**Kick-off memo: VTOL fixed-wing drone, 20 kg class**

Our survey customers map quarries, forests and power lines where there is no runway. They need an electric drone that takes off and lands vertically, then covers ground on a wing. We plan to sell 100 a year.

**Payload**
- 2.5 kg at most, looking straight down.
- The usual load is a 0.52 kg mapping camera. Its case is 100 x 70 x 42 mm, its lens is 52 mm across and 56 mm long, and it has two M3 threads 76 mm apart. Pictures must not blur from propeller vibration.

**Flight**
- 90 minutes with the camera, including two minutes of hover (one minute at a time), landing with a fifth of the charge left.
- 3.5 g limit load.
- 0 to 40 °C, dry weather.

**Mass and size**
- Aim for 18 kg ready to fly with the camera. With full payload it must stay under the 25 kg regulatory limit.
- At most 3.6 m wide when assembled, for a 4 m landing pad.
- No part longer than 2.4 m when packed, for the customers' vans.

**Field use**
- Two people put it together with hand tools.
- A damaged wing or tail surface is replaced from stock, with no fitting.
- It stands on tracks and on grass up to 30 mm high.
- 44.4 V nominal, to suit the chargers that customers own.
- One switch, reached from outside, must make every propeller drive dead while the batteries are plugged in.

**Cost**
- 15,000 euros per aircraft without the camera.
- 25,000 euros for all tooling together.

Choice of processes and suppliers is open. Please come back with a layout, the load cases, and a plain statement of any target you can't meet.

---

## What 25 kg and 3.5 g ask for

I size the structure at the 25 kg limit.

- **Hover:** 245 N on the rotors.
- **Pull-up:** 25 x 9.81 x 3.5 = 858 N of lift.
- **Uneven thrust:** one front rotor at full thrust with the one behind it idle.

The wing has about 0.88 m², so it stalls near 18 m/s at 25 kg (lift coefficient 1.4). I plan to cruise at 21 m/s with the camera. At 25 kg a 45° turn would stall it at 18 x √1.41 = 21.4 m/s, and with the camera at 21.4 x √(21.5/25) = 19.8 m/s. So turns must stay within 30° of bank, and with full payload it must cruise at 24 m/s; what that takes from the batteries has to be worked out.

## Getting from hover to cruise

| Choice | Taken | Alternative | Why it loses |
|---|---|---|---|
| Propulsion | four fixed lift rotors and a pusher | tilting front rotors | a 22 x 7.2 lift propeller has a pitch speed of 0.183 m x 6,500/60 = 19.8 m/s, below cruise |
| Tail | V-tail on the fuselage | tail on longer booms | tail loads and leads would cross the boom joints |
| Wing joint | two tubes | one tube | uneven thrust twists the wing with 95 N x 0.65 m = 62 N m |
| Large skins | formed polycarbonate | hand-laid laminate | lighter, but too many hours for the price |

The separate cruise drive costs about 0.8 kg with its mount. In return nothing tilts.

The rotors stand 1,050 mm apart across and 1,140 mm along. The rear discs clear the trailing edge by about 47 mm in plan. Each rotor leans 6° outward. At 51 N that gives 51 x sin 6° x 0.57 = 3.0 N m of yaw, added to the 1.7 N m of drag torque.

Two legs and a ventral fin make three feet, which don't rock on rough ground. The pusher's tip clears the ground by 300 - 254 = 46 mm.

## What each axis needs

At peak a lift motor gives 3.2 N m x 681 rad/s = 2.18 kW. With a figure of merit of 0.55, thrust is (2ρA(0.55P)²)^⅓ = 95 N. With full payload I estimate the balance 39 mm behind the rotor centre, so each rear rotor carries 66 N at 25 kg.

| Axis | Needs | Drive gives, rated / peak |
|---|---|---|
| Rear lift rotor | 1.7 x 66/51 = 2.2 N m | 1.7 / 3.2 N m |
| Pusher | 13 A x 44.4 V x 0.85 = 490 W at 5,000 rpm: 0.9 N m; with full payload at 24 m/s at most about 0.9 x (24/21)² = 1.2 N m | 1.8 / 3.2 N m |
| Aileron | 551 Pa x 0.039 m² x 0.059 m x 0.35 = 0.44 N m at 30 m/s | 0.6 / 1.4 N m |
| Ruddervator | 551 Pa x 0.019 m² x 0.052 m x 0.35 = 0.2 N m at 30 m/s | 0.6 / 1.4 N m |

The lift motors run above their rating in a heavy hover. Whether the windings stand that for one minute isn't shown: their temperature has to be worked out and measured, and if it is too high the motors must grow. The surfaces' 0.35 is an assumed hinge-moment coefficient at full deflection. All five motors drive directly. Servo arm and horn are both 26 mm, so the linkage is 1:1.

## A wing that comes off at the root

Carbon joiners of 30 x 27 and 20 x 18 mm slide in bonded sleeves. Without relief from the wing's own weight, the root sees 429 N x 0.6 m = 257 N m. The joiners share it at 257,000 x 15/16,375 = 235 MPa.

The weakest section lies just outside the boom, where only the 20 x 17 spar continues. With 250 N acting 0.49 m further out, it sees 122,000/375 = 325 MPa, or 488 MPa with the usual factor of 1.5 on limit load. A good tube may stand 600 MPa, so this wing must be proof-loaded. A 20 x 18 spar would save 0.1 kg per aircraft, but it would see 122,000/270 = 450 MPa, or 675 MPa with the factor.

Sleeves have 0.4 mm of play in their seats and are bonded on one gauge, together with the locking tongues. This lets any wing fit any fuselage.

The aileron turns on a 3 mm rod in three places. From its middle hinge, 328 mm of nylon grows 1.3 mm in 40 K, so each end has a 3 mm gap.

## Booms on two bolts each

Two M5 bolts at 5 N m clamp with 5 kN each. Bush, seat and nut touch metal to metal, because nylon would creep. Each 26 mm seat stays shut until 18 N m, so a pair resists 36 N m, or 120 N sideways at a foot 300 mm below. The landing load on a foot is still to be worked out; if it is higher, the seats must be wider.

Inside each boom two 1.5 mm aluminium webs carry 95 N x 0.52 m = 50 N m at about 115 MPa, with no help from the carbon caps.

## Batteries forward, camera floating

The cruise motor sits at the far tail, so the two 3.35 kg packs lie against the nose frame. They slide aft and lift out through the hatch. Each pack is 22.2 V and 35 Ah; in series they make 44.4 V.

The camera stands on four isolators of 5 N/mm. With its plate it moves at about √(20,000/0.57)/2π = 30 Hz, against 80 Hz from rotors at 4,800 rpm. At 3.5 g the full payload sinks 2.5 x 34.3/20 = 4.3 mm on the isolators, and the floor adds a little. The lens has over 7 mm above its window.

## Processes for 100 a year

Injection moulds for dozens of small shapes would break the tooling budget. Only the nine formed shells need moulds.

| Pieces | Material | Process | What it asks of the shape |
|---|---|---|---|
| Fuselage, wing and boom skins, cover | PC | thermoforming | open half shells, bonded at seams |
| Fairings, root and boom ribs, pods, control surfaces, tail and its frames, legs | PA12 | nylon powder printing | thin walls with local bosses |
| Frames ahead of the tail, floors, side plates | plywood | laser | flat 3 mm parts that slot together |
| Wing cores | foam | routing | channels and tube slots open below |
| Webs, decks, motor plates, horns | aluminium 6061-T6 | laser | flat sheet |
| Tongues | aluminium 7075-T6 | laser, tapped | flat sheet |
| Bushes, seats, nuts, pusher mount | aluminium 6061-T6 | turning | round, few set-ups |
| Tail pins | aluminium 7075-T6 | turning from hexagon bar | flats remain as a collar |

Joiners, sleeves, carbon spars, motors, controllers, servos, propellers and isolators are bought.

## Leads and the stop switch

Each lift motor has its own fused pair of 12 AWG leads, through one connector at the wing root and another at the boom. Battery leads run inside the side plates, wing leads outside them.

The arming switch stands on a fixed bridge, and the cover lifts off over it. It controls a transistor bank on the power board that feeds all five controllers. An open switch lead also turns them off. A transistor that fails short would keep them live, so the board needs a second bank in series and a test of both before arming; neither is in the model yet.

## Assembly and service

1. Slot and bond the frames, plates and floors.
2. Close the fuselage halves round them.
3. Bond the sleeves, fairings and tongues on the gauge.
4. Fit the cruise drive, then the payload and most of the avionics through the hatch.
5. In the field, add joiners, wings, booms and tail panels with twelve screws, then propellers and batteries.

To change batteries, undo four cover screws, one thumb screw and two plugs.

## Check against the brief

| Target | Verdict |
|---|---|
| 2.5 kg payload, camera fit | camera fit met, with the lens over 7 mm above the window at rest; 2.5 kg at 3.5 g on the isolators to be tested |
| Sharp pictures | to be tested |
| 90 min with a fifth left | to be tested; (28 - 3) Ah/13 A gives 115 min for the pusher alone, and electronics, camera and servos take a little of that |
| 3.5 g | to be tested; spar outside the boom is the weak section |
| 0 to 40 °C, dry | to be tested |
| 18 kg with camera | missed: about 21.5 kg estimated |
| Under 25 kg | about 23.5 kg estimated; to be weighed |
| 3.6 m wide | met: 3.2 m |
| 2.4 m packed | met: 2.06 m with pitot tube and propeller shaft |
| Hand tools, interchangeable parts | to be tested on the first sets |
| 30 mm grass | met: 46 mm under the propeller |
| 44.4 V | met in flight: 2 x 22.2 V in series; for the customers' chargers a lead that joins both packs has still to be designed |
| Stop switch | to be tested, once the second transistor bank is designed |
| 100 a year, 15,000 euros, 25,000 euros tooling | not costed; needs quotes for the parts, the assembly hours and the nine moulds |

The mass is the price of formed and printed plastics, and of dense foam in the wing. It also leaves little speed between stall and cruise. Can you accept 21.5 kg, or shall we work out what laminate skins and lighter foam would save and cost? At the boom connectors the motor leads bend tightly, at little more than two diameters. They don't move there, but the cable maker must confirm that bend, or wing and boom need more depth at the connectors.

design.py (build123d, millimetres) builds the pieces and their assembly, and ends with product, the parts list, where each made piece names the folder of its shop programs. Its other words: bodies: what moves as one, the first standing still; joins: how the copies of a body hold; joints: a tree, each at 0 in the pose drawn; loops: pins that close a linkage; cables: drawn only; order: each copy with the way it comes from, and how far; show: about six seconds of the product at work; yearly: how many are made in a year; spec: the ratings, loads, sizes and flows of such a product; drives: what moves each axis; tools: tool points with their payload; balances: it walks, flies, swims or balances. Part 1 of 5:

FILE: design.py
"""Electric quad-plane of the 20 kg class: x to the right wing, y to the nose, origin on the floor under the rotor centre."""
import math
from dataclasses import dataclass, replace
from functools import cache

from build123d import *


BOND = 0.15  # glue line
SLIP = 0.3  # play of a slot or socket that is printed, formed or cut by laser
SEAM = 0.09  # from a half shell's rim to its parting plane
PLY = 3
SHEET = 2  # aluminium plates
PRINT_WALL = 1.0
LEAD_IN = 0.5
PILOT = 1.7  # for 2.2 tapping screws
CLEAR_M3, CLEAR_M4, CLEAR_M5 = 3.4, 4.5, 5.5
INSERT_D, INSERT_LENGTH = 4, 6
TEE_NUT, EAR = (4, 10, 0.8), (8, 2.5)  # barrel, flange and its thickness; width and thickness of a case's ears

# Fuselage: y, half width, keel, spine, fullness (2 is an ellipse)
FUSELAGE = (
    (-1215, 37, 263, 337, 2), (-1160, 37, 263, 337, 2), (-1050, 44, 252, 340, 2.2), (-880, 55, 229, 343, 2.4),
    (-700, 74, 196, 347, 2.4), (-550, 93, 160, 353, 2.4), (-400, 109, 124, 359, 2.4), (-250, 117, 102, 363, 2.4),
    (-100, 119, 94, 367, 2.4), (50, 119, 92, 369, 2.4), (200, 117, 94, 363, 2.4), (350, 109, 100, 343, 2.4),
    (470, 96, 111, 312, 2.4), (560, 77, 127, 277, 2.3), (610, 57, 145, 250, 2.2), (638, 35, 164, 227, 2.1),
    (649, 18, 179, 212, 2), (652, 9, 187, 205, 2))
HULL_WALL = 1.2
LINING = HULL_WALL + BOND  # depth of all that is bonded inside the fuselage
TAIL_END, NOSE_JOINT, NOSE_TIP = -1195, 590, 652
NOSE_LAP, PITOT_Z = 12, 196
VENT_AT, VENT = (358, 230), (18, 56)
BREATHER_AT, BREATHER_D = (-490, -36), 6  # low in each side of the avionics bay: y, and the angle round the hull
COVER_FRONT, COVER_REAR, COVER_CORNER, COVER_GAP = 205, -590, 10, 0.6
COVER_EDGE = ((-620, 305), (-350, 305), (-130, 344), (50, 344), (160, 305), (230, 305))  # y, z: it steps over the wing
COVER_FOOT = COVER_EDGE[0][1] + COVER_GAP
COVER_SCREWS = ((57, 193), (39, -574))
RIM_WALL, RIM_LAP, RIM_LEDGE, RIM_HOOP = 1.8, 7, 8, 23
RIM_SPANS = {"front": (-130, COVER_FRONT + RIM_LAP), "rear": (COVER_REAR - RIM_LAP, -250)}
MID_LEDGE, CATCH_Y, MAGNET, STRIKE = 6, -190, (10, 4), (10, 1)  # two magnets hold the cover's middle down
HULL_TAPE, TAPE_GLUE = (25, 0.4), 0.05  # glass tape laps the seams from inside: width, thickness
HULL_TAPES = {"Front keel tape": (-144, 576, -1), "Middle keel tape": (-612, -236, -1), "Rear keel tape": (-893, -746, -1), "Cone keel tape": (-1160, -1021, -1),
              "Front spine tape": (224, 576, 1), "Rear spine tape": (-893, -716, 1), "Cone spine tape": (-1160, -1021, 1)}  # from, to, below or above
ANTENNA_YS, SWITCH_Y, SWITCH_D, SWITCH_FLANGE = (-222, -702), -44, 10, (28, 13)
BRIDGE_W, BRIDGE_T, BRIDGE_WEB, LEAD_EYE = 36, 4, (112, 2, 341), (346, 6.5)  # the switch stands on a bridge of the front rim, in a slot of the cover; web: width, thickness, foot
PANEL_Y, PANEL_LENGTH, PANEL_RISE, PANEL_LAP, PANEL_WELL = -680, 116, 7, 6, (43, 103, 13)  # the cruise controller's fins stand in the wind under the belly
MAST_THREAD, MAST_HOLE, MAST_RISE, MAST_BORE, MAST_FLANGE, MAST_STALK, MAST_STUD, MAST_NECK = 10, 10.5, 11, 5, 18, 13, 9, 8.4

# Inside the fuselage
NOSE_FRAME, BATTERY_FRAME, MAIN_FRAME, WING_FRAME, REAR_FRAME = 497, 220, -56, -290, -606
BATTERY_CRADLE, PAYLOAD_CRADLE, AVIONICS_CRADLE = 295, -128, -437  # half frames under the floors
FLOOR_Z, AVIONICS_Z, BAY_HALF, FLOOR_HALF = 150, 205, 80, 60
SIDE_X, SIDE_FOOT, SIDE_LAP, SIDE_TAB = 68, 268, 285, (274, 292)
SIDE_TOP = ((REAR_FRAME, 300), (-330, 312), (-130, 341), (0, 341), (BATTERY_FRAME, 305))
CHANNEL, CHANNEL_D = (90, 262), 26  # x, z of the cable way outside the side plates; an XT90 plug passes it
TRAY_TAB, NOSE_TAB, TRAY_Z = 30, 60, FLOOR_Z + PLY
PACK, LANE_PLAY, HEADROOM, DIVIDER_T = (75, 195, 105), 4, 7, 3  # a pack may be 4 wider and swell by 7 before it meets anything hard
PACK_Y = NOSE_FRAME - PLY / 2 - PACK[1] / 2  # against the nose frame, the packs bring the balance to the rotor centre
PACK_X, PACK_END, PACK_TOP = DIVIDER_T / 2 + PACK[0] / 2, PACK_Y - PACK[1] / 2, TRAY_Z + PACK[2]
PACK_LIFT_Y, PACK_WAY, TRAY_END = 89, 94, -14  # a pack slides aft to PACK_LIFT_Y, just short of the tray's end, and lifts out
PACK_LOOP, PACK_LOOP_Y, PACK_LEAD_Y = (16, 26, 22, 2), 33, 10  # pull loop: width, length, height, webbing; loop and leads, from the pack's rear face
PACK_WINDOW = (58, 240, 312, 14)  # for loops and leads in the battery frame: half width, sill, lintel, radius
CLIP_YS, CLIP_Z, CLIP_REACH, CLIP_RING, CLIP_HOLE, CLIP_BARB = (62, 0), 274.5, 9.5, (9, 6.6, 6), 4.8, 0.6  # clips hold the minus leads above the packs' way
RAIL_X, RAIL_H, RAIL_END, RAIL_TAB, RAIL_TABS = PACK_X + PACK[0] / 2 + LANE_PLAY, 14, 425, 30, (22, 150, 330)
TRAY_HALF, BATTERY_HOOP, DIVIDER_SPAN, DIVIDER_PEGS, PEG_D = RAIL_X + PLY, 400, (240, 480), (280, 450), 3
SPONGE, SHOE_W, SHOE_T, SHOE_SOLE = 10, 40, 2, ((-40, 9), (-18, 0), (14, 0))  # sponge under a shoe holds each pack down; the sole: y, z, with its lead-in
LANE_PAD, LANE_PAD_Y, LANE_PAD_BEVEL = (6, 100, 12), 320, 25  # sponge on each rail presses the pack against the divider
STOP_START, STOP_SCREW_Y, STOP_FOOT, STOP_FACE, STOP_PAD, PAD_SQUEEZE = 135, 180, (30, 4), (90, 3, 38), (84, SPONGE, 18), 3
CAMERA_Y, LENS_WAY, DAMPER_AT, CAMERA_SCREWS = -190, 56, 50, 38
PORT_D, PORT_FLANGE, PORT_HEIGHT, PORT_BORE, GLASS_D, GLASS_T, GLASS_SEAT = 76, 84, 8, 64, 70, 2, 5  # the lens sees 56 across at the keel, and sways on its dampers
DAMPER_D, DAMPER_H, DAMPER_THREAD, DAMPER_FOOT = 14, 15, 4.5, (10, 2)
DAMPER_RATE = 5  # N/mm each: the camera floats well under the propellers' speed, and the full payload keeps the lens off the window at limit load
STACK_Y, STACK_HOLES, DECK, BOARD, BOARD_T, LOW_SPACER, SPACER = -375, (45, 55), (102, 122), (120, 156), 2.0, 8, 35
BATTERY_INLET, INLET_PITCH, INLET_HOLE = (17, 60), 18, 6.2  # the terminals of the power board
LIFT_OUTLET_YS, XT90_PITCH, SMALL_OUTLET_X, CAMERA_OUTLET, SWITCH_INLET = (6, -20), 10.9, 25, (17, 23), (-50, 23)
BOARD_Z = AVIONICS_Z + PLY + LOW_SPACER
MID_DECK_Z = BOARD_Z + BOARD_T + SPACER
TOP_DECK_Z = MID_DECK_Z + SHEET + SPACER

# Wing: its own frame starts at the leading edge, on the chord plane
WING_AT, INCIDENCE = (0, 63, 316), 2.5
WING_WALL, WING_EDGE, EDGE = 0.5, 0.6, 1.0  # the skin, on its foam core; half the thickness of the wing's and of the other trailing edges
WING_LINING = WING_WALL + BOND
ROOT_X, ROOT_GAP, TIP_X, TIP_LAP = 120, 0.3, 1470, 20
WING_TIP = ((1470.3, 0, 0, 212, 0), (1495, 0, 0, 211, 0), (1520, 2, -3, 209, 14), (1545, 15, -18, 196, 38),
            (1567, 37, -48, 166, 52), (1584, 60, -90, 122, 58), (1596, 80, -136, 74, 60))  # x, rise, lead, chord, curl
TUBE_Z = 7.3
MAIN_Y, MAIN_JOINER, MAIN_SLEEVE = -98, (30, 27), (32, 30.1)
REAR_Y, REAR_JOINER, REAR_SLEEVE = -183, (20, 18), (22, 20.2)
SLEEVE_LENGTH, JOINER_LENGTH, JOINER_PAD = 424, 1083, 3  # each joiner has 2.8 of play at either end, where a sponge disc keeps it from rattling
SLEEVE_FLOAT = 0.4  # play of every sleeve in its seats: one gauge sets all sleeves and tongues while they are bonded
SPAR_AT, SPAR, SPAR_SPAN = (-68, 5.2), (20, 17), (125, 1468)
HINGE_RIB_X, BOOM_RIB_W = 806, 34
CORE_END, CORE_ROOF, CELL_R, CORE_CORNER, CORE_SOLE_Y = 0.92, 3.5, 10, 7, -85  # CORE_END: the share of the chord that the foam fills
NOSE_CELL = ((-12, -52), (-12, -52))  # a channel in a core's underside: y of its front and its back, at the inner and at the outer end
CORE_CELLS = {"inner": (NOSE_CELL, ((-120, -166), (-120, -166)), ((-200, -246), (-200, -228)), ((-251, -298), (-233, -268))),
              "middle": (NOSE_CELL, ((-84, -138), (-84, -138)), ((-143, -200), (-143, -188)), ((-205, -264), (-193, -241))),
              "outer": (NOSE_CELL, ((-84, -136), (-84, -110)), ((-141, -188), (-115, -140)))}
WIRE_Y, WIRE_WAY, SERVO_WAY = -143, (45, 18), (-128, 7, 10)  # the servo's way: y, z, diameter
LOCK_X, LOCK_YS, LOCK_SINK, LOCK_WELL = 145, (-45, -205), 2.2, 8.5
TONGUE_SPAN, TONGUE_W, TONGUE_T, TONGUE_HEAD = (106, 154), 14, 6, (4, 19)
HINGE_D, HINGE_BORE, END_GAP = 3, 3.25, 1.5
AILERON_GAP = 3  # at each end: from its middle hinge it grows 1.3 in 40 K, is sintered within 1 and swings 0.5 sideways
AILERON_SPLIT, BRACKET_W = 1140, 4

# Tail: its own frame runs along the panel
TAIL_Z, TAIL_RISE, TAIL_ROOT, TAIL_LAP = 286, 35, 76, 12
TAIL_TIP = ((452.1, -1003, 182), (474, -1016, 174), (492, -1034, 158), (508, -1060, 133), (521, -1096, 98), (529, -1140, 54))  # span, lead, chord
TAIL_SWEEP = (1, -0.33, 0)  # the way that the tip's spigot runs
PIN_YS, PIN_D, PIN_SPAN, PIN_LOCK, PIN_SEAT, PIN_CHAMFER = (-903, -1011), 10, (22, 130), 66, 8, 0.8
TAIL_SPAR, TAIL_SPAR_SPAN, TAIL_RIBS, TAIL_PLUG_Y = (12, 10.1), (80, 400), (200, 300, 395), -958
TAIL_PLUG_Z = 3  # off the chord plane, so that a panel does not go home on the wrong side
PIN_HEX, PIN_COLLAR = 12, (TAIL_ROOT + ROOT_GAP, TAIL_SPAR_SPAN[0])  # a hexagon collar clocks each pin and sets its depth
FIN_ROOT, FIN_FOOT, PAD = 270, ((-19, -1009, 119), (-9, -1024, 105), (-3, -1050, 80)), (40, 7, 3)
FIN_ANTENNA_Y, FIN_ANTENNA, FIN_PEG, DOWEL_LENGTH = -975, (8, 110, 225), 14, 30  # FIN_PEG: how far the dowel stands above the keel
STAY_D, STAY_LENGTH, FIN_STAY_TOP = 6, 200, 272  # carbon rods in legs and fin
PUSHER_Z, MOUNT_FLANGE, MOUNT_LENGTH, MOUNT_BORE, MOUNT_SCREWS = 300, 3, 30, 61, 25
MOUNT_STEP = MOUNT_FLANGE - BOND
RING_WALL, RING_LENGTH, RING_PLAY, HEAD_WAY = 1.5, 32, 0.1, 6.5  # the ring that is bonded in the tail cone

# Booms: their own frame lies in the plane of the rotors. y, half width, bottom, top, fullness
BOOM_AT, CANT, ROTOR_Y = (525, 0, 315), 6, 570
BOOM = ((-500, 23, -64, -22, 2.6), (-350, 23, -64, -22, 2.6), (-280, 23, -67, -25, 2.6), (-190, 23, -57, -19, 2.6),
        (110, 23, -57, -19, 2.6), (230, 23, -64, -22, 2.6), (500, 23, -64, -22, 2.6))
BOOM_WALL, BOOM_END = 1.4, 480
SADDLE = ((-272, 9, -48, -28, 2.5), (-245, 15, -48, -14, 2.5), (-210, 17, -48, -9, 3), (-150, 17, -48, 0, 3),
          (30, 17, -48, 2, 3), (62, 16, -48, -5, 2.5), (104, 9, -48, -23, 2.5))
BOLT_YS, BOLT_SEATS, BOLT_LENGTHS = (14, -165), (14.5, 0), (40, 25)  # tightened to 5 N m, which is 5 kN
BUSH_D, BUSH_HEAD, BUSH_WELL, BUSH_FOOT, BREAK = 13, (16, 8.5), (9, 5.5), -4.5, 0.3
SEAT_D, SEAT_Z, SEAT_T, SEAT_BORE = 26, -14, 4, 8.4  # each bolt clamps bush, seat and nut, metal to metal; the two seats stay shut to 36 N m of roll
NUT_D, NUT_FOOT, NUT_THREAD, NUT_CORE, NUT_NOSE = 12, -44, 14, 4.2, (8, 9)  # the noses enter the wing 3 before the plug meets
NUT_HEAD, NUT_PIN, NUT_PIN_Z = SEAT_Z - BOOM[3][3] - BOND, (3, 24), -38  # a pin ties each nut to both webs
KEY_AT, KEY_D, KEY_TOP = (8, 34), 6, 2  # a peg on the outboard side keeps each boom off the other wing
BOOM_PLUG_Y, BOOM_PLUG_SEAT, CORE_SPAN, CORE_HALF, CORE_FOOT = -80, -22.5, (-190, 135), 9, -47  # the wires run under the core
WEB_T, WEB_END, WEB_TAPER, WEB_TOP = 1.5, BOOM_END + 6, 50, -26.6  # WEB_TOP: inside the pods
BOOM_TAPE, CAP_END = (17, 0.8), 356  # carbon caps on both seams, between the webs
BOOM_TAPES = {"Lower boom cap": (-CAP_END, CAP_END, -1), "Front boom cap": (CORE_SPAN[1] + 1, CAP_END, 1), "Rear boom cap": (-CAP_END, CORE_SPAN[0] - 1, 1)}
LEG_STAYS, LEG_STAY_TOP = (106, 82), -26
POD = ((-110, 23, -64, -22, 2.6), (-90, 23, -64, -22, 2.6), (-68, 26, -64, -26, 2.6), (-48, 35, -63, -32, 2.8), (-26, 46, -63, -34, 3.2),
       (0, 52, -63, -34, 3.4), (16, 49.5, -63, -34, 3.4), (30, 42.5, -62, -35, 3.2), (41, 32, -61, -36, 3), (48, 20, -58, -39, 2.6), (51.5, 7, -52, -45, 2))
POD_SEAT, POD_DECK, POD_WALL, POD_LAP, SPIGOT_WALL, BULKHEAD = -35, 5, 1.6, 122, 1.2, 8
GROMMET, GROMMET_HOLE = (14, 11, 4), 14.2  # outside, bore for three 12 AWG leads, length
LIMITER, LIMITER_FLANGE = (6, 4.3), (9, 1)  # steel sleeves that keep the motor screws' load off the nylon
CONTROLLER_AT, CONTROLLER_BAY, CONTROLLER_PORT, LEAD_WAY = (-160, -55), 86, 22, (-27, GROMMET_HOLE)  # under the boom, with its fins in the rotor's wash
BLADE_ANGLES = {"front right": -25, "front left": -68, "rear right": 13, "rear left": -12, "pusher": 14}

# Propeller blades: radius, chord, pitch angle, thickness, lead of the middle
LIFT_BLADE = ((8, 24, 0, 7, 0), (32, 25, 5, 6.5, 0), (58, 38, 16, 5.5, -1), (95, 52, 17, 4.5, -2), (150, 48, 12, 3.6, -1), (210, 36, 9, 2.6, 0), (260, 23, 7, 1.8, -2), (279.5, 11, 6, 1.2, -5))
PUSHER_BLADE = ((9, 24, 0, 12, 0), (30, 24, 22, 11, 0), (60, 33, 33, 8, 0), (100, 42, 27, 6, 0), (150, 38, 19, 4.5, 0), (200, 28, 14, 3, -1), (240, 15, 12, 2, -3), (254, 7, 11, 1.3, -5))
LIFT_CONING = 1.2  # degrees by which the lift blades rise
LIFT_HUB, PUSHER_HUB, HUB_CIRCLE, CLAMP = (32, 8), (32, 14), 20, (28, 2)

# Servo linkage: its own frame has x along the hinge and y forward, from the middle of the arm.
ARM, ARM_T, LINK_X, LINK_REACH, LINK_SHANK = 26, 3, 5.5, 9, 18
SERVO_BOX, SERVO_LUGS, LUG_T = ((-38, -6), (-9, 27), (-7.5, 7.5)), ((-22, -13.5), (-22, 31.5)), 2
WINDOW, WINDOW_R, LID_FACE, LID_SEAT = ((-43, 10), (-25, 43)), 4, -8, -9.5
LID_SCREWS = [(x, y) for x in (WINDOW[0][0] + WINDOW_R, WINDOW[0][1] - WINDOW_R) for y in (WINDOW[1][0] + WINDOW_R, WINDOW[1][1] - WINDOW_R)]
HORN_ROOT, SERVO_PLUG_X = ((-17, -3), 1.5), -9

# D-sub 9W4, shell B of IEC 60807: flange, front shell, rear shell, cut-out, pitch of the screws, seat to the middle of the mated pair
DSUB_FLANGE, DSUB_SHELL, DSUB_BACK, DSUB_CUTOUT, DSUB_PITCH, DSUB_MATE = (12.5, 53, 1), (9.2, 39.8, 6), (10.7, 41.3, 5), (11.4, 42.5), 47, 4.2
DSUB_CUP, DSUB_POWER = (5.5, 14), ((16.3, 9.4), (-9.4, -16.3))  # solder cups; plus and minus of the front and of the rear motor
TAIL_PLUG = (6, 14, 7)


@dataclass(frozen=True)
class Motor:
    """An outrunner along z from its base. Its inside is."""
    d: float
    base: float  # top of the base's skirt
    ring: tuple  # the magnet ring, from and to
    cap: float  # top of the end bell
    seat: float  # where the propeller sits
    shaft: float
    bearing: tuple  # outside diameter, width
    circle: float  # four M4 in the base
    slots: int
    poles: int


LIFT = Motor(80, 12, (13, 22), 25, 27, 12, (21, 5), 32, 24, 28)  # bearings 6801
CRUISE = Motor(72, 11, (12, 44), 56, 63, 10, (22, 6), 30, 12, 14)  # bearings 6900
PUSHER_SHAFT, PUSHER_SHAFT_END = 8, 108
DRIVE_PIN = (3, 5)  # two of them on the hub circle turn the pusher


@dataclass(frozen=True)
class Unit:
    """A bought box with two tapped M3 holes in its underside, or with ears at its sides or ends."""
    bought: str
    size: tuple
    pitch: float
    grams: int
    finish: str = "black plastic"
    ears: str = ""


UNITS = {
    "Lift controller": Unit("finned speed controller 14S 60 A, 80 A peak, sensorless, opto-isolated input, sealed", (28, 68, 16), 76, 62, "aluminium", "ends"),
    "Cruise controller": Unit("finned speed controller 14S 80 A, 100 A peak, sensorless, opto-isolated input, sealed", (40, 84, 20), 92, 110, "aluminium", "ends"),
    "Servo regulator": Unit("servo regulator 14S to 7.4 V, 15 A, 25 A peak", (26, 56, 16), 34, 45, "black anodised aluminium", "sides"),
    "Autopilot": Unit("autopilot 5 V 3 W, three damped IMUs, barometer, 14 outputs", (46, 90, 24), 70, 75),
    "Satellite receiver": Unit("dual-antenna RTK receiver 5 V 1.5 W, SMA", (34, 56, 14), 40, 40, "grey anodised aluminium"),
    "Radio": Unit("command and telemetry radio 900 MHz 5 V 5 W, SMA", (34, 64, 16), 40, 55, "blue anodised aluminium"),
    "Radar": Unit("landing radar 24 GHz 5 V 1.5 W", (50, 60, 16), 40, 70),
    "Compass": Unit("CAN compass 5 V 0.2 W", (12, 34, 9), 24, 8),
    "Airspeed sensor": Unit("differential pressure sensor 5 V 0.2 W", (16, 34, 11), 24, 10, ears="sides"),
    "Battery socket": Unit("anti-spark connector pair 110 A, 300 A peak, with panel housing", (24, 30, 13), 32, 22, "yellow plastic", "sides"),
    "Fuse": Unit("bolt-down MIDI fuse 200 A 58 V in covered holder", (24, 64, 16), 32, 40, ears="sides"),
}


# ---------------------------------------------------------------- shapes and places

def block(xs, ys, zs):
    return Solid.make_box(xs[1] - xs[0], ys[1] - ys[0], zs[1] - zs[0], Plane((xs[0], ys[0], zs[0])))


def post(d, z0, z1, at=Location()):
    """A cylinder along the z of a place."""
    return at * Solid.make_cylinder(d / 2, z1 - z0, Plane.XY.offset(z0))


def rod(d, a, b):
    way = Vector(b) - Vector(a)
    return Solid.make_cylinder(d / 2, way.length, Plane(a, z_dir=way))


def slab(xs, ys, zs, radius):
    """A block whose upright edges are round."""
    plain = block(xs, ys, zs)
    return plain.fillet(radius, plain.edges().filter_by(Axis.Z))


def socket(d, mouth, end):
    """A bore with a lead-in at its mouth."""
    way, r = Vector(end) - Vector(mouth), d / 2
    profile = Wire.make_polygon([(0, 0, -0.3), (r + LEAD_IN + 0.3, 0, -0.3), (r, 0, LEAD_IN), (r, 0, way.length), (0, 0, way.length)])
    return Plane(mouth, z_dir=way).location * Solid.revolve(Face(profile), 360, Axis.Z)


def about(middle, width):
    return middle - width / 2, middle + width / 2


def grown(span, more):
    return span[0] - more, span[1] + more


def curve(points):
    return Edge.make_spline(points, parameters=list(range(len(points))))


def band(outer, inner):
    """The face between two curves that run side by side."""
    return Face(Wire([outer, Edge.make_line(outer @ 1, inner @ 1), inner, Edge.make_line(inner @ 0, outer @ 0)]))


def lofted(faces, ruled=False):
    return Solid.make_loft([face.outer_wire() for face in faces], ruled)


def stations(a, b, step):
    count = max(round((b - a) / step), 1)
    return [a + (b - a) * k / count for k in range(count + 1)]


def corners(x, y):
    return [(i * x, j * y) for i in (1, -1) for j in (1, -1)]


def circle_of(d, count=4, start=45):
    return [Rot(0, 0, start + 360 * k / count) * Pos(d / 2, 0) for k in range(count)]


def left(place):
    """The place that matches this one on the left side."""
    (x, y, z), (a, b, c) = place.position, place.orientation
    return Location((-x, y, z), (a, -b, -c))


def both(*places):
    return [*places, *(left(place) for place in places)]


def flipped(*places):
    """Both sides, for pieces that are turned over to point the other way on the left."""
    return [*places, *(left(place) * Rot(0, 180, 0) for place in places)]


def mirrored(piece):
    with BuildPart() as other:
        add(piece)
        mirror(about=Plane.YZ, mode=Mode.REPLACE)
    return other.part


def blend(rows, at):
    """The sizes between two rows, on smooth curves that never overshoot them."""
    rates = [[(v - u) / (b[0] - a[0]) for u, v in zip(a[1:], b[1:])] for a, b in zip(rows, rows[1:])]
    slopes = [rates[0], *([2 * p * q / (p + q) if p * q > 0 else 0 for p, q in zip(a, b)] for a, b in zip(rates, rates[1:])), rates[-1]]
    k = max([0] + [i for i, row in enumerate(rows[:-1]) if row[0] <= at])
    h = rows[k + 1][0] - rows[k][0]
    t = (at - rows[k][0]) / h
    return [(1 + 2 * t) * (1 - t) ** 2 * a + t * (1 - t) ** 2 * h * p + t * t * (3 - 2 * t) * b + t * t * (t - 1) * h * q
            for a, b, p, q in zip(rows[k][1:], rows[k + 1][1:], slopes[k], slopes[k + 1])]


@dataclass(frozen=True)
class Hull:
    """A body along y through superelliptic sections. Depth is measured inward from its skin."""
    rows: tuple
    step: float

    @cache
    def size(self, y):
        return blend(self.rows, y)

    def level(self, x, y, z):
        half, low, high, full = self.size(y)
        return (abs(x / half) ** full + abs((2 * z - low - high) / (high - low)) ** full) ** (1 / full)

    def normal(self, p):
        steps = (Vector(0.05, 0, 0), Vector(0, 0.05, 0), Vector(0, 0, 0.05))
        return Vector(*(self.level(*(p + e)) - self.level(*(p - e)) for e in steps)).normalized()

    def point(self, y, angle, depth=0):
        """Angle runs from -90 at the keel to 90 at the spine."""
        half, low, high, full = self.size(y)
        c, s = math.cos(math.radians(angle)), math.sin(math.radians(angle))
        r = (abs(c) ** full + abs(s) ** full) ** (-1 / full)
        skin = Vector(half * r * c, y, (low + high) / 2 + (high - low) / 2 * r * s)
        out = self.normal(skin)
        return skin - Vector(out.X, 0, out.Z) * (depth / (1 - out.Y ** 2))

    def angle_where(self, y, beyond, depth=0, low=-90, high=90):
        for _ in range(20):
            middle = (low + high) / 2
            low, high = (low, middle) if beyond(self.point(y, middle, depth)) else (middle, high)
        return low

    def at_height(self, y, z, depth=0):
        return self.point(y, self.angle_where(y, lambda p: p.Z > z, depth), depth)

    def spot(self, y, angle):
        """A place on the skin, with z looking out."""
        p = self.point(y, angle)
        out = self.normal(p)
        return Location(Plane(p, x_dir=Vector(0, 1, 0).cross(out), z_dir=out))

    def arc(self, y, start, end, depth=0):
        return [self.point(y, start + (end - start) * k / 20, depth) for k in range(21)]

    def flank(self, y, depth=0, seam=0):
        points = self.arc(y, -90, 90, depth)
        return curve([Vector(seam, y, points[0].Z), *points[1:-1], Vector(seam, y, points[-1].Z)])

    def section(self, y, depth=0):
        right = self.flank(y, depth)
        return Face(Wire([right, right.mirror(Plane.YZ)]))

    def solid(self, y0, y1, depth=0, step=None):
        return lofted([self.section(y, depth) for y in stations(y0, y1, min(step or self.step, (y1 - y0) / 2))])

    def half_shell(self, y0, y1, wall):
        return [band(self.flank(y, 0, SEAM), self.flank(y, wall, SEAM)) for y in stations(y0, y1, self.step)]

    def off_seam(self, y, x, depth=0):
        """The angle above the widest line at which the section has narrowed to x."""
        return self.angle_where(y, lambda p: p.X < x, depth, low=0)

    def tape(self, y0, y1, side, wall, width, thick):
        """The sections of a tape inside the upper (1) or lower (-1) seam."""
        def section(y):
            angle = self.off_seam(y, width / 2, wall)
            return band(*(curve(self.arc(y, side * angle, side * (180 - angle), wall + TAPE_GLUE + more)[::4]) for more in (0, thick)))
        return [section(y) for y in stations(y0, y1, self.step)]


@dataclass(frozen=True)
class Foil:
    """A straight-tapered surface along x with NACA four-digit sections. root, tip: x, y of the leading edge, chord."""
    root: tuple
    tip: tuple
    thick: float
    camber: float = 0
    edge: float = EDGE

    def plan(self, x):
        share = (x - self.root[0]) / (self.tip[0] - self.root[0])
        return [a + (b - a) * share for a, b in zip(self.root[1:], self.tip[1:])]

    def skin(self, x, s, side):
        (lead, chord), u = self.plan(x), s * s
        half = 5 * self.thick * (0.2969 * s - 0.126 * u - 0.3516 * u ** 2 + 0.2843 * u ** 3 - 0.1036 * u ** 4)
        mean = self.camber * (1 - ((u - 0.4) / (0.4 if u < 0.4 else 0.6)) ** 2)
        return Vector(x, lead - u * chord, (mean + side * half) * chord + side * self.edge * u)

    def point(self, x, u, side, depth=0):
        """At the share u of the chord; side is 1 above and -1 below."""
        s = math.sqrt(u)
        along = (self.skin(x, s + 0.001, side) - self.skin(x, s - 0.001, side)).normalized()
        return self.skin(x, s, side) - Vector(0, along.Z, -along.Y) * (side * depth)

    def share(self, x, y):
        lead, chord = self.plan(x)
        return (lead - y) / chord

    def z(self, x, y, side, depth=0):
        return self.point(x, self.share(x, y), side, depth).Z

    def flank(self, x, side, depth=0, end=1, seam=0):
        chord = self.plan(x)[1]
        nose = 1.1 * self.thick ** 2 * chord  # a wall deeper than this radius ends in a point
        first = math.sqrt(max((1.3 * depth) ** 2 - nose ** 2, 0) / (2 * nose * chord))
        points = [self.point(x, (first + (math.sqrt(end) - first) * k / 18) ** 2, side, depth) for k in range(19)]
        front = sum(self.point(x, first ** 2, either, depth).Y for either in (1, -1)) / 2
        return curve([Vector(x, front, side * seam), *points[1:]])

    def section(self, x, depth=0, end=1):
        upper, lower = self.flank(x, 1, depth, end), self.flank(x, -1, depth, end)
        return Face(Wire([upper, Edge.make_line(upper @ 1, lower @ 1), lower]))

    def cut(self, x, lead, chord, depth=0, end=1):
        """The same section with another plan, for tips."""
        return replace(self, root=(0, lead, chord), tip=(1, lead, chord)).section(x, depth, end)

    def solid(self, x0, x1, depth=0, end=1):
        return lofted([self.section(x, depth, end) for x in (x0, x1)], ruled=True)


@dataclass(frozen=True)
class Control:
    """A control surface in the frame of its foil. inner, outer: x and y of the hinge line."""
    foil: Foil
    inner: tuple
    outer: tuple
    horn_x: float
    link: float  # from the hinge to the servo's shaft
    pitch: float  # of the link against the chord
    lip: float  # from the hinge to the fixed skin's edge
    rod: tuple  # the hinge rod, from and to
    travel: tuple  # trailing edge down is positive

    def axis(self, x):
        a, b = (Vector(*end, (self.foil.z(*end, 1) + self.foil.z(*end, -1)) / 2) for end in (self.inner, self.outer))
        return a + (b - a) * ((x - a.X) / (b.X - a.X))

    def radius(self, x):
        return self.foil.z(x, self.axis(x).Y, 1) - self.axis(x).Z

    def frame(self, x):
        along = (self.axis(x + 1) - self.axis(x)).normalized()
        return Location(Plane(self.axis(x), x_dir=along, z_dir=along.cross(Vector(0, 1, 0))))

    @property
    def horn(self):
        return self.frame(self.horn_x) * Rot(self.pitch, 0, 0)

    @property
    def servo(self):
        return self.horn * Pos(0, self.link, 0)

    def section(self, x, depth=0, end=1):
        start = self.foil.share(x, self.axis(x).Y)
        upper, lower = (curve([self.foil.point(x, start + (end - start) * k / 4, side, depth) for k in range(5)]) for side in (1, -1))
        nose = Edge.make_three_point_arc(upper @ 0, self.axis(x) + Vector(0, self.radius(x) - depth, 0), lower @ 0)
        return Face(Wire([nose, upper, Edge.make_line(upper @ 1, lower @ 1), lower]))

    def solid(self, x0, x1, depth=0, end=1):
        return lofted([self.section(x, depth, end) for x in (x0, x1)], ruled=True)

    def gap(self, x0, x1, ahead):
        """The plan of all that lies behind a line ahead of the hinge."""
        a, b = (self.axis(x) + Vector(0, ahead, 0) for x in (x0, x1))
        return Face(Wire.make_polygon([(x0, a.Y), (x0, a.Y - 110), (x1, b.Y - 110), (x1, b.Y)]))

    def bore(self, d, x0, x1):
        return rod(d, self.axis(x0), self.axis(x1))


BODY, BOOM_BODY, POD_BODY, SADDLE_BODY = Hull(FUSELAGE, 22), Hull(BOOM, 20), Hull(POD, 6), Hull(SADDLE, 16)
WING_FOIL = Foil((ROOT_X, 0, 345), (TIP_X, 0, 212), 0.125, 0.025, WING_EDGE)
TAIL_FOIL = Foil((84, -866, 252), TAIL_TIP[0], 0.1)
FIN_FOIL = Foil((-FIN_ROOT, -843, 261), FIN_FOOT[0], 0.09)
LEG_FOIL = Foil((50, 147, 97), (313, 122, 68), 0.17)
AILERON = Control(WING_FOIL, (810, -210), (TIP_X, -161), 895, 60, 2, 5.5, (803, 1492), (-22, 28))
RUDDERVATOR = Control(TAIL_FOIL, (84, -1071), (452, -1129), 140, 110, 0, 4.5, (78, 478), (-28, 20))

ALONG_X, ALONG_Y, DOWN = Rot(0, 90, 0), Rot(-90, 0, 0), Rot(180, 0, 0)  # where a place's z looks
WING = Pos(WING_AT) * Rot(INCIDENCE, 0, 0)
TAIL = Pos(0, 0, TAIL_Z) * Rot(0, -TAIL_RISE, 0)
FIN = Rot(0, 90, 0)  # a foil that hangs: its x runs down
BOOM_PLACE = Pos(BOOM_AT) * Rot(0, CANT, 0)
BOOM_IN_WING = WING.inverse() * BOOM_PLACE
PODS = [BOOM_PLACE * Pos(0, ROTOR_Y), BOOM_PLACE * Pos(0, -ROTOR_Y) * Rot(0, 0, 180)]
NECK = BOOM_END - ROTOR_Y
LEG_END = (BOOM_AT[2] - PAD[1] / 2 * math.sin(math.radians(CANT))) / math.cos(math.radians(CANT)) - PAD[2]
MOUNT = Pos(0, TAIL_END - MOUNT_FLANGE, PUSHER_Z) * Rot(90, 0, 0)
RING_D = 2 * (FUSELAGE[0][1] - LINING)
MOUNT_SCREW_PLACES = [MOUNT * Pos(0, 0, -MOUNT_SCREWS) * Rot(0, 0, 90 * k) * ALONG_X * Pos(0, 0, RING_D / 2) for k in range(4)]
ROOT_SOCKET = Pos(ROOT_X - DSUB_MATE, WIRE_Y, TUBE_Z) * ALONG_X
BOOM_PLUG = Pos(0, BOOM_PLUG_Y, BOOM_PLUG_SEAT)
MATED = Pos(0, 0, 2 * DSUB_MATE) * Rot(0, 180, 0)
TAIL_SOCKET = Pos(TAIL_ROOT, TAIL_PLUG_Y, TAIL_PLUG_Z) * ALONG_X
SERVO_SOCKET = Pos(SERVO_PLUG_X, WINDOW[1][1] + 0.5) * Rot(90, 0, 90)
CATCH = BODY.spot(CATCH_Y, BODY.angle_where(CATCH_Y, lambda p: p.Z > blend(COVER_EDGE, CATCH_Y)[0] + MID_LEDGE + 1)) * Pos(0, 0, -LINING - 0.05 - STRIKE[1])
COVER_SPOTS = [BODY.spot(y, BODY.angle_where(y, lambda p: p.X < x, low=0)) for x, y in COVER_SCREWS]
MAST_SPOTS = [BODY.spot(y, 90) for y in ANTENNA_YS]
SWITCH_SPOT, PORT_SPOT, PANEL_SPOT = BODY.spot(SWITCH_Y, 90), BODY.spot(CAMERA_Y, -90), BODY.spot(PANEL_Y, -90)
PITOT = Pos(0, NOSE_TIP, PITOT_Z) * ALONG_Y
LOCKS = [Pos(LOCK_X, y, WING_FOIL.z(LOCK_X, y, 1) - LOCK_SINK) for y in LOCK_YS]
SLEEVES = ((MAIN_Y, MAIN_SLEEVE[0]), (REAR_Y, REAR_SLEEVE[0]))

UNIT_PLACES = {  # the underside of each, and the thickness of the plate that it is screwed to
    "Radar": (Pos(0, -472, AVIONICS_Z) * DOWN, PLY),
    "Autopilot": (Pos(0, STACK_Y, MID_DECK_Z + SHEET), SHEET),
    "Satellite receiver": (Pos(21, STACK_Y, TOP_DECK_Z + SHEET), SHEET),
    "Radio": (Pos(-21, STACK_Y, TOP_DECK_Z + SHEET), SHEET),
    "Compass": (Pos(0, REAR_FRAME - PLY / 2, 334) * Rot(90, 0, 90), PLY),
    "Airspeed sensor": (Pos(0, BATTERY_FRAME - PLY / 2, 334) * Rot(90, 0, 90), PLY),
    "Servo regulator": (Pos(-34, -552, AVIONICS_Z + PLY), PLY),
}
BATTERY_SOCKET, FUSE = (Pos(SIDE_X - PLY / 2, y, 292) * Rot(0, -90, 0) for y in (120, 40))
SIDE_UNITS = {"Battery socket": BATTERY_SOCKET, "Fuse": FUSE}
CLIPS = [Pos(SIDE_X - PLY / 2, y, CLIP_Z) * Rot(0, -90, 0) for y in CLIP_YS]
POD_CONTROLLER, CRUISE_CONTROLLER = Pos(0, *CONTROLLER_AT) * Rot(0, 180, 0), PANEL_SPOT * Pos(0, 0, -PANEL_WELL[2])


def unit_holes(name, place=None):
    unit = UNITS[name]
    return [(place or UNIT_PLACES[name][0]) * (Pos(v, 0) if unit.ears == "sides" else Pos(0, v)) for v in about(0, unit.pitch)]


def unit_drill(name):
    """The hole in the plate: for a tee nut under an ear, else for a screw from behind."""
    return TEE_NUT[0] if UNITS[name].ears else CLEAR_M3


def unit_screws(name, place=None):
    if UNITS[name].ears:
        return [hole * Pos(0, 0, EAR[1]) for hole in unit_holes(name, place)]
    return [hole * DOWN * Pos(0, 0, UNIT_PLACES[name][1]) for hole in unit_holes(name, place)]


def across(y, z, d, x0, x1):
    return rod(d, (x0, y, z), (x1, y, z))


def socket_across(y, z, d, mouth, end):
    return socket(d, (mouth, y, z), (end, y, z))


def dsub_seat(place):
    """The recess, window and pilot holes of a D-sub."""
    return [place * slab(about(0, DSUB_FLANGE[0] + 1), about(0, DSUB_FLANGE[1] + 1), (0, 12), 1),
            place * slab(about(0, DSUB_CUTOUT[0]), about(0, DSUB_CUTOUT[1]), (-16, 1), 1),
            *(post(PILOT, -7, 1, place * Pos(0, y)) for y in about(0, DSUB_PITCH))]


# ---------------------------------------------------------------- fuselage

def cover_line(inset=0, end_inset=None):
    """The cover's lower edge in side view, rear to front, with its two round corners: (y, z)."""
    end_inset = inset if end_inset is None else end_inset
    rear, front, foot = COVER_REAR + end_inset + COVER_CORNER, COVER_FRONT - end_inset - COVER_CORNER, COVER_EDGE[0][1] + inset + COVER_CORNER
    rear_corner, front_corner = ([(y + COVER_CORNER * math.cos(math.radians(a)), foot + COVER_CORNER * math.sin(math.radians(a))) for a in angles]
                                 for y, angles in ((rear, (180, 225, 270)), (front, (270, 315, 360))))
    return rear_corner, [(y, blend(COVER_EDGE, y)[0] + inset) for y in stations(rear, front, 16)], front_corner


def opening(inset=0, end_inset=None):
    """The top opening in side view, on the plane x = 0."""
    rear, edge, front = ([Vector(0, y, z) for y, z in part] for part in cover_line(inset, end_inset))
    top = Wire.make_polygon([front[-1], Vector(0, front[-1].Y, 385), Vector(0, rear[0].Y, 385), rear[0]], close=False)
    return Face(Wire([Edge.make_three_point_arc(*rear), curve(edge), Edge.make_three_point_arc(*front), *top.edges()]))


def cover_plan():
    """The cover's outline from above, on the plane z = 0. Where its edge is level it keeps a land to stand on."""
    def land(y):
        return 0.8 if COVER_REAR + 2 * COVER_CORNER < y < COVER_EDGE[1][0] - 5 or COVER_EDGE[4][0] + 5 < y < COVER_FRONT - 2 * COVER_CORNER else 0
    rear, edge, front = ([Vector(BODY.at_height(y, z, HULL_WALL - land(y)).X, y, 0) for y, z in part] for part in cover_line(COVER_GAP))
    right = [Edge.make_three_point_arc(*rear), curve(edge), Edge.make_three_point_arc(*front)]
    ends = [Edge.make_line(p, Vector(-p.X, p.Y, 0)) for p in (rear[0], front[-1])]
    return Face(Wire([*right, *ends, *(e.mirror(Plane.YZ) for e in right)]))


def vent():
    """The cooling inlet beside the batteries."""
    with BuildSketch(Plane.YZ) as slot:
        with Locations(VENT_AT):
            SlotOverall(VENT[1], VENT[0], rotation=90)
    return slot.sketch.face()


def wire_slot():
    """Behind the wing's socket. The XT90 plugs of its leads pass the socket's cut-out and this slot.."""
    centre = (WING * Pos(0, WIRE_Y, TUBE_Z)).position
    with BuildSketch(Plane.YZ) as slot:
        with Locations((centre.Y, centre.Z)):
            SlotOverall(*WIRE_WAY, rotation=INCIDENCE)
    return slot.sketch.face()


def belly_opening(more=0):
    """For the cruise controller's panel, in side view.."""
    keel, ahead = PANEL_SPOT.position, Plane(PANEL_SPOT).y_dir
    with BuildSketch(Plane.YZ) as notch:
        with Locations(Pos(keel.Y, keel.Z) * Rot(0, 0, math.degrees(math.atan2(ahead.Z, ahead.Y))) * Pos(0, PANEL_RISE - 15)):
            RectangleRounded(PANEL_LENGTH + 2 * more, 30 + more, 9)
    return notch.sketch.face()


def through_hull(face):
    return Solid.extrude(face.moved(Pos(-130, 0, 0)), (260, 0, 0))


def fuselage_holes():
    """Each round hole of a fuselage half: a place just outside with z looking out, diameter, depth."""
    side = [(WING * Pos(ROOT_X, y, TUBE_Z) * ALONG_X, d + 1, 50) for y, d in SLEEVES]
    tail = [(TAIL * Pos(68, y, z) * ALONG_X, PIN_D + 0.5, 30) for y, z in (*((y, 0) for y in PIN_YS), (TAIL_PLUG_Y, TAIL_PLUG_Z))]
    keel = [(Pos(0, y, BODY.size(y)[1] - 3) * DOWN, STAY_D + 0.5, 8) for y in (*PIN_YS, FIN_ANTENNA_Y)]
    screws = [(place * Pos(0, 0, 3), HEAD_WAY, 6) for place in MOUNT_SCREW_PLACES if place.position.X > -1]
    return [*side, *tail, *keel, *screws, (MAST_SPOTS[1] * Pos(0, 0, 2), MAST_HOLE, 8), (PORT_SPOT * Pos(0, 0, 2), PORT_D, 10),
            (BODY.spot(*BREATHER_AT) * Pos(0, 0, 2), BREATHER_D, 8)]


def drilled(holes):
    return [post(d, -depth, 0, place) for place, d, depth in holes]


@cache
def make_right_fuselage_half():
    with BuildPart() as half:
        loft(BODY.half_shell(TAIL_END, NOSE_JOINT, HULL_WALL))
        extrude([opening(), vent(), wire_slot(), belly_opening()], 130, dir=(1, 0, 0), both=True, mode=Mode.SUBTRACT)
        for hole in drilled(fuselage_holes()):
            add(hole, mode=Mode.SUBTRACT)
    return half.part


def make_hull_tape(name):
    with BuildPart() as tape:
        loft(BODY.tape(*HULL_TAPES[name], HULL_WALL, *HULL_TAPE))
    return tape.part


def cover_holes():
    return [*((spot * Pos(0, 0, 2), CLEAR_M3, 6) for spot in both(*COVER_SPOTS)), (MAST_SPOTS[0] * Pos(0, 0, 2), MAST_HOLE, 8)]


def switch_outline(gap=0):
    with BuildSketch() as outline:
        SlotOverall(*(size + 2 * gap for size in SWITCH_FLANGE))
    return outline.sketch.face()


def switch_slot():
    """The cover lifts off over the arming switch, in plan."""
    return Pos(0, SWITCH_Y) * switch_outline(COVER_GAP)


def make_top_cover():
    with BuildPart() as cover:
        loft([band(*(curve(BODY.arc(y, 15, 165, depth)) for depth in (0, HULL_WALL))) for y in stations(COVER_REAR - 5, COVER_FRONT + 5, BODY.step)])
        extrude(Pos(0, 0, COVER_FOOT) * cover_plan(), 100, dir=(0, 0, 1), mode=Mode.INTERSECT)
        extrude(Pos(0, 0, COVER_FOOT) * switch_slot(), 100, dir=(0, 0, 1), mode=Mode.SUBTRACT)
        add(drilled(cover_holes()), mode=Mode.SUBTRACT)
    return cover.part


def rim_cheeks():
    """They straddle the main frame's two horns, outside the side plates."""
    foot, inner = rim_foot(MAIN_FRAME), SIDE_X + PLY / 2 + SLIP
    outer = BODY.at_height(MAIN_FRAME, foot + 1.5, LINING + 0.4).X
    shoulder = BODY.point(MAIN_FRAME, BODY.off_seam(MAIN_FRAME, inner, LINING + RIM_WALL / 2), LINING + RIM_WALL / 2).Z
    outline = [(inner, foot - 8), (outer, foot - 8), (outer, foot + 1.5), (inner, shoulder)]
    return [Solid.extrude(Face(Wire.make_polygon([(side * x, MAIN_FRAME + fore * (PLY / 2 + 0.1), z) for x, z in outline])), (0, fore * 2, 0)) for side, fore in corners(1, 1)]


def cover_rim(which):
    """The ledge that the cover lies on. A bridge across the front one carries the arming switch, whose leads are tied in the eye of its web.."""
    y0, y1 = RIM_SPANS[which]
    spots, bridge = both(COVER_SPOTS[which == "rear"]), about(SWITCH_Y, BRIDGE_W)
    with BuildPart() as rim:
        loft([band(*(curve(BODY.arc(y, 8, 172, depth)) for depth in (LINING, LINING + RIM_WALL))) for y in stations(y0, y1, BODY.step)])
        extrude(opening(-RIM_LAP, -2 * COVER_CORNER), 130, dir=(1, 0, 0), both=True, mode=Mode.INTERSECT)
        add(through_hull(opening(RIM_LEDGE, RIM_HOOP)).cut(block((-140, 140), bridge, (300, 400))), mode=Mode.SUBTRACT)
        if which == "front":
            (width, thick, foot), (eye_z, eye_d) = BRIDGE_WEB, LEAD_EYE
            web = about(bridge[0] + thick, thick)
            add(BODY.solid(*grown(web, 4), LINING + RIM_WALL / 2) & block(about(0, width), web, (foot, 400)))
            add(post(2 * SWITCH_D, -BRIDGE_T, -LINING - 1, SWITCH_SPOT))
            extrude(SWITCH_SPOT * switch_outline(), -LINING - 1.4)
            add([post(SWITCH_D + 0.2, -BRIDGE_T - 1, 1, SWITCH_SPOT), rod(eye_d, *((0, y, eye_z) for y in grown(web, 1)))], mode=Mode.SUBTRACT)
            add(block(about(0, PACK_WAY), (0, COVER_FRONT - RIM_LEDGE), (300, 400)), mode=Mode.SUBTRACT)
            add(rim_cheeks())
        add([post(9, -LINING - INSERT_LENGTH - 2, -LINING - 0.8, spot) for spot in spots])
        add([post(INSERT_D, -12, 0, spot) for spot in spots], mode=Mode.SUBTRACT)
    return rim.part


def make_front_cover_rim():
    return cover_rim("front")


def make_rear_cover_rim():
    return cover_rim("rear")


@cache
def make_right_cover_ledge():
    """Closes the ledge between the two rims, and holds a magnet.."""
    y0, y1 = grown((RIM_SPANS["rear"][1], RIM_SPANS["front"][0]), -BOND)
    with BuildPart() as ledge:
        loft([band(*(curve(BODY.arc(y, 25, 80, depth)) for depth in (LINING, LINING + RIM_WALL))) for y in stations(y0, y1, BODY.step)])
        extrude(opening(-RIM_LAP, -2 * COVER_CORNER), 130, dir=(1, 0, 0), both=True, mode=Mode.INTERSECT)
        extrude(opening(MID_LEDGE), 130, dir=(1, 0, 0), both=True, mode=Mode.SUBTRACT)
        add(post(STRIKE[0] + 6, -MAGNET[1] - 1.2, 0, CATCH))
        add([post(STRIKE[0] + 3, 0, 3, CATCH), post(MAGNET[0] + 0.2, -MAGNET[1], 1, CATCH)], mode=Mode.SUBTRACT)
    return ledge.part


def make_nose_cap():
    ys = [NOSE_JOINT + 0.3, 601, 612, 622, 631, 638, 643, 647, 650, NOSE_TIP]
    with BuildPart() as cap:
        loft([BODY.section(y) for y in ys])
        add(BODY.solid(NOSE_JOINT - NOSE_LAP, NOSE_JOINT + 3, LINING, 5))
        add(BODY.solid(NOSE_JOINT - NOSE_LAP - 1, NOSE_TIP - 10, LINING + 1.4, 7), mode=Mode.SUBTRACT)
        add(post(MAST_HOLE, -12, 1, PITOT), mode=Mode.SUBTRACT)
    return cap.part


PANEL_HOLES = unit_holes("Cruise controller", CRUISE_CONTROLLER)

def make_belly_panel():
    """Lies flush in the keel, with a flange bonded inside both halves. The cruise controller is screwed into its well from outside.."""
    (width, length, depth), span = PANEL_WELL, about(PANEL_Y, PANEL_LENGTH + 40)

    def skin(depths, more):
        return lofted([band(*(curve(BODY.arc(y, -145, -35, d)) for d in depths)) for y in stations(*span, BODY.step)]) & through_hull(belly_opening(more))
    with BuildPart() as panel:
        add([skin((0, LINING + 0.6), -COVER_GAP), skin((LINING, LINING + 1.3), PANEL_LAP)])
        add(PANEL_SPOT * slab(about(0, width + 3), about(0, length + 3), (-depth - 2, 1), 5) & BODY.solid(*span, 1))
        add([post(2 * INSERT_D, -INSERT_LENGTH - 2, -1, hole) for hole in PANEL_HOLES])
        add([PANEL_SPOT * slab(about(0, width), about(0, length), (-depth, 5), 3.5), CRUISE_CONTROLLER * slab(about(0, 24), about(0, 62), (-3, 1), 4)], mode=Mode.SUBTRACT)
        add([post(INSERT_D, -INSERT_LENGTH - 1, 1, hole) for hole in PANEL_HOLES], mode=Mode.SUBTRACT)
    return panel.part


def frame_outline(y):
    """What fits inside the fuselage at both faces of a frame, drawn as (x, z)."""
    middle = Vector(0, y, sum(BODY.size(y)[1:3]) / 2)
    pairs = zip(*(BODY.arc(face, -90, 90, LINING) for face in about(y, PLY)))
    points = [min(pair, key=lambda p: (p - middle).length) for pair in pairs]
    right = curve([Vector(p.X if 0 < k < 20 else 0, p.Z) for k, p in enumerate(points)])
    return Face(Wire([right, right.mirror(Plane.YZ)]))


def tape_flat(y, side):
    """The height at which a frame is cut off to clear a seam's tape."""
    depth = LINING + HULL_TAPE[1]
    return side * min(side * BODY.point(face, side * BODY.off_seam(face, HULL_TAPE[0] / 2, HULL_WALL), depth).Z for face in about(y, PLY))


def bulkhead(y, windows, top=None, slots=None, channels=False, unit=None):
    """A bulkhead, drawn flat. windows: half width, sill, lintel, radius.."""
    with BuildPart() as frame:
        with BuildSketch():
            add(frame_outline(y))
            for y0, y1, side in HULL_TAPES.values():
                if y0 < y < y1:
                    with Locations((0, tape_flat(y, side) + side * 10)):
                        Rectangle(300, 20, mode=Mode.SUBTRACT)
            for half, sill, lintel, radius in windows:
                with Locations((0, (sill + lintel) / 2)):
                    RectangleRounded(2 * half, lintel - sill, radius, mode=Mode.SUBTRACT)
            if top:
                with Locations((0, top + 150)):
                    Rectangle(300, 300, mode=Mode.SUBTRACT)
            if slots:
                with Locations([(x, sum(slots) / 2) for x in (SIDE_X, -SIDE_X)]):
                    Rectangle(PLY + SLIP, slots[1] - slots[0], mode=Mode.SUBTRACT)
            if channels:
                with Locations([(x, CHANNEL[1]) for x in (CHANNEL[0], -CHANNEL[0])]):
                    Circle(CHANNEL_D / 2, mode=Mode.SUBTRACT)
            if unit:
                with Locations([(hole.position.X, hole.position.Z) for hole in unit_holes(unit)]):
                    Circle(unit_drill(unit) / 2, mode=Mode.SUBTRACT)
        extrude(amount=PLY / 2, both=True)
    return frame.part


def rim_foot(y):
    """The height at which a frame carries the cover's rim."""
    return min(blend(COVER_EDGE, face)[0] for face in about(y, PLY)) - RIM_LAP - 0.05


LINTEL = PACK_TOP + HEADROOM + SHOE_T


def make_nose_frame():
    return bulkhead(NOSE_FRAME, [(NOSE_TAB + 4, FLOOR_Z, 162, 3), (54, 184, 280, 24)])


def make_battery_frame():
    return bulkhead(BATTERY_FRAME, [(TRAY_HALF + 1, FLOOR_Z, LINTEL, 1), PACK_WINDOW, (46, 112, 138, 12)], slots=grown(SIDE_TAB, SLIP / 2), unit="Airspeed sensor")


def make_battery_hoop():
    """Its lintel carries the two shoes."""
    return bulkhead(BATTERY_HOOP, [(TRAY_HALF + 1, FLOOR_Z, LINTEL, 1), (36, 286, 318, 13), (36, 118, 138, 9)])


def on_sole(thick):
    """The section of a layer over the shoe's sole, or under it if thick is negative."""
    return [*SHOE_SOLE, *((y, z + thick) for y, z in SHOE_SOLE[::-1])]


def make_battery_shoe():
    """Straddles the hoop's lintel."""
    with BuildPart() as shoe:
        with BuildSketch(Plane.YZ):
            Polygon(*on_sole(SHOE_T), align=None)
            with Locations([(y, SHOE_T) for y in about(0, PLY + SLIP + SHOE_T)]):
                Rectangle(SHOE_T, 10, align=(Align.CENTER, Align.MIN))
        extrude(amount=SHOE_W / 2, both=True)
    return shoe.part


def make_main_frame():
    return bulkhead(MAIN_FRAME, [(BAY_HALF - 6, FLOOR_Z, 262, 4), (52, 276, 322, 16), (50, 110, 138, 13)], top=rim_foot(MAIN_FRAME), slots=(SIDE_LAP, 345), channels=True)


def make_wing_frame():
    windows = [(BAY_HALF - 6, FLOOR_Z, 190, 4), (FLOOR_HALF + 5, AVIONICS_Z, 262, 4), (56, 250, 340, 4)]
    return bulkhead(WING_FRAME, windows, top=rim_foot(WING_FRAME), slots=(SIDE_LAP, 340), channels=True)


def make_rear_frame():
    return bulkhead(REAR_FRAME, [(48, AVIONICS_Z, 324, 8)], slots=grown(SIDE_TAB, SLIP / 2), unit="Compass")


def make_battery_cradle():
    return bulkhead(BATTERY_CRADLE, [(44, 114, 136, 10)], top=FLOOR_Z)


def make_payload_cradle():
    return bulkhead(PAYLOAD_CRADLE, [(46, 112, 136, 11)], top=FLOOR_Z)


def make_avionics_cradle():
    return bulkhead(AVIONICS_CRADLE, [(48, 152, 192, 14)], top=AVIONICS_Z)


def make_side_plate():
    """The slotted longeron that carries the wing sleeves, drawn flat as (y, z).."""
    rear, front = REAR_FRAME + PLY / 2, BATTERY_FRAME - PLY / 2
    top = [(min(max(y, rear), front), z) for y, z in SIDE_TOP]
    with BuildPart() as plate:
        with BuildSketch():
            Polygon((rear, SIDE_FOOT), (front, SIDE_FOOT), *top[::-1], align=None)
            with Locations([(y, sum(SIDE_TAB) / 2) for y in (rear, front)]):
                Rectangle(2 * PLY, SIDE_TAB[1] - SIDE_TAB[0])
            with Locations([(y, SIDE_LAP - 15) for y in (MAIN_FRAME, WING_FRAME)]):
                Rectangle(PLY + SLIP, 30, mode=Mode.SUBTRACT)
            for y, d in SLEEVES:
                centre = (WING * Pos(0, y, TUBE_Z)).position
                with Locations((centre.Y, centre.Z)):
                    Circle((d + SLEEVE_FLOAT) / 2, mode=Mode.SUBTRACT)
            for ys, z, height in (((-555, -490, -425, -360), 286, 16), ((-245, -180), 294, 28), ((175,), 289, 20)):
                with Locations([(y, z) for y in ys]):
                    RectangleRounded(52, height, 6, mode=Mode.SUBTRACT)
            with Locations([(hole.position.Y, hole.position.Z) for name, place in SIDE_UNITS.items() for hole in unit_holes(name, place)]):
                Circle(TEE_NUT[0] / 2, mode=Mode.SUBTRACT)
            with Locations([(y, CLIP_Z) for y in CLIP_YS]):
                Circle(CLIP_HOLE / 2, mode=Mode.SUBTRACT)
        extrude(amount=PLY / 2, both=True)
    return plate.part


TRAY_SLOTS = [(x, y) for x in (-38, 38) for y in (-10, 55, 120, 180, 258, 365, 435)]


def make_battery_tray():
    rear, front, half = MAIN_FRAME + PLY / 2, NOSE_FRAME - PLY / 2, TRAY_HALF
    with BuildPart() as tray:
        with BuildSketch():
            Polygon((-half, rear), (half, rear), (half, RAIL_END), (half - 10, front), (10 - half, front), (-half, RAIL_END), align=None)
            with Locations((0, rear)):
                Rectangle(2 * TRAY_TAB, 2 * PLY + 4)
            with Locations((0, front)):
                Rectangle(2 * NOSE_TAB, 2 * PLY + 4)
            with Locations([(x, y) for x in (half, -half) for y in RAIL_TABS]):
                Rectangle(2 * PLY, RAIL_TAB + SLIP, mode=Mode.SUBTRACT)
            with Locations([(0, y) for y in DIVIDER_PEGS]):
                Circle((PEG_D + SLIP) / 2, mode=Mode.SUBTRACT)
            with Locations((0, STOP_SCREW_Y)):
                Circle(TEE_NUT[0] / 2, mode=Mode.SUBTRACT)
            with Locations(TRAY_SLOTS):
                RectangleRounded(50, 42, 8, mode=Mode.SUBTRACT)
        extrude(amount=PLY)
    return tray.part


def make_battery_rail():
    """A pack is set down against it and slides along it into the nose. Drawn flat as (y, z) on the tray.."""
    rear = MAIN_FRAME + PLY
    with BuildPart() as rail:
        with BuildSketch():
            Polygon((rear, 0), (RAIL_END, 0), (RAIL_END, RAIL_H), (rear, RAIL_H), align=None)
            with Locations([(y, 0) for y in RAIL_TABS]):
                Rectangle(RAIL_TAB, 2 * PLY)
            with Locations((TRAY_END, RAIL_H)):
                Rectangle(PLY + SLIP, RAIL_H, mode=Mode.SUBTRACT)
        extrude(amount=PLY / 2, both=True)
    return rail.part


def make_tray_end():
    """Halved into both rails, it stops a pack short of the fixed leads. Drawn flat as (x, z) on the tray.."""
    with BuildPart() as end:
        with BuildSketch():
            Rectangle(2 * TRAY_HALF, RAIL_H, align=(Align.CENTER, Align.MIN))
            with Locations([(x, 0) for x in about(0, 2 * TRAY_HALF)]):
                Rectangle(2 * PLY + SLIP, RAIL_H + SLIP, mode=Mode.SUBTRACT)
        extrude(amount=PLY / 2, both=True)
    return end.part


def make_battery_divider():
    """Parts the two lanes."""
    (rear, front), half = DIVIDER_SPAN, DIVIDER_T / 2
    side = [(0.5, rear), (half, rear + 20), (half, front)]
    with BuildPart() as divider:
        with BuildSketch():
            Polygon(*side, *((-x, y) for x, y in side[::-1]), align=None)
        extrude(amount=RAIL_H)
        add([post(PEG_D, -PLY, 0, Pos(0, y)) for y in DIVIDER_PEGS])
    return divider.part


STOP_Y = PACK_END + PAD_SQUEEZE - STOP_PAD[1]


def make_battery_stop():
    """Presses both packs against the nose frame. Its thumb screw lies under the hatch, and only meets its nut with both packs home.."""
    (width, foot), (face_width, wall, height) = STOP_FOOT, STOP_FACE
    with BuildPart() as stop:
        add([slab(about(0, width), (STOP_START, STOP_Y - 1), (0, foot), 1), block(about(0, face_width), (STOP_Y - wall, STOP_Y), (0, height))])
        with BuildSketch(*(Plane.YZ.offset(x) for x in about(0, width - 4))):
            Polygon((STOP_START + 2, foot), (STOP_Y - wall, foot), (STOP_Y - wall, height - 2), (STOP_START + 2, foot + 6), align=None)
        extrude(amount=1, both=True)
        add(block(about(0, DIVIDER_T + 1), (DIVIDER_SPAN[0] - 3, STOP_Y + 1), (-1, RAIL_H + 1)), mode=Mode.SUBTRACT)
        add(post(CLEAR_M3, -1, foot + 1, Pos(0, STOP_SCREW_Y)), mode=Mode.SUBTRACT)
    return stop.part


def make_payload_floor():
    rear, front = WING_FRAME - PLY / 2, MAIN_FRAME + PLY / 2
    with BuildPart() as floor:
        with BuildSketch():
            with Locations((0, (rear + front) / 2)):
                Rectangle(2 * (BAY_HALF - 11), front - rear)
            with Locations((0, front)):
                Rectangle(2 * TRAY_TAB + 2, 14, mode=Mode.SUBTRACT)
            with Locations((0, CAMERA_Y)):
                RectangleRounded(84, 100, 16, mode=Mode.SUBTRACT)
                with Locations(corners(DAMPER_AT, DAMPER_AT)):
                    Circle(TEE_NUT[0] / 2, mode=Mode.SUBTRACT)
            with Locations((0, -95)):
                RectangleRounded(100, 44, 12, mode=Mode.SUBTRACT)
            with Locations((0, -268)):
                SlotOverall(100, 22, mode=Mode.SUBTRACT)
        extrude(amount=PLY)
    return floor.part
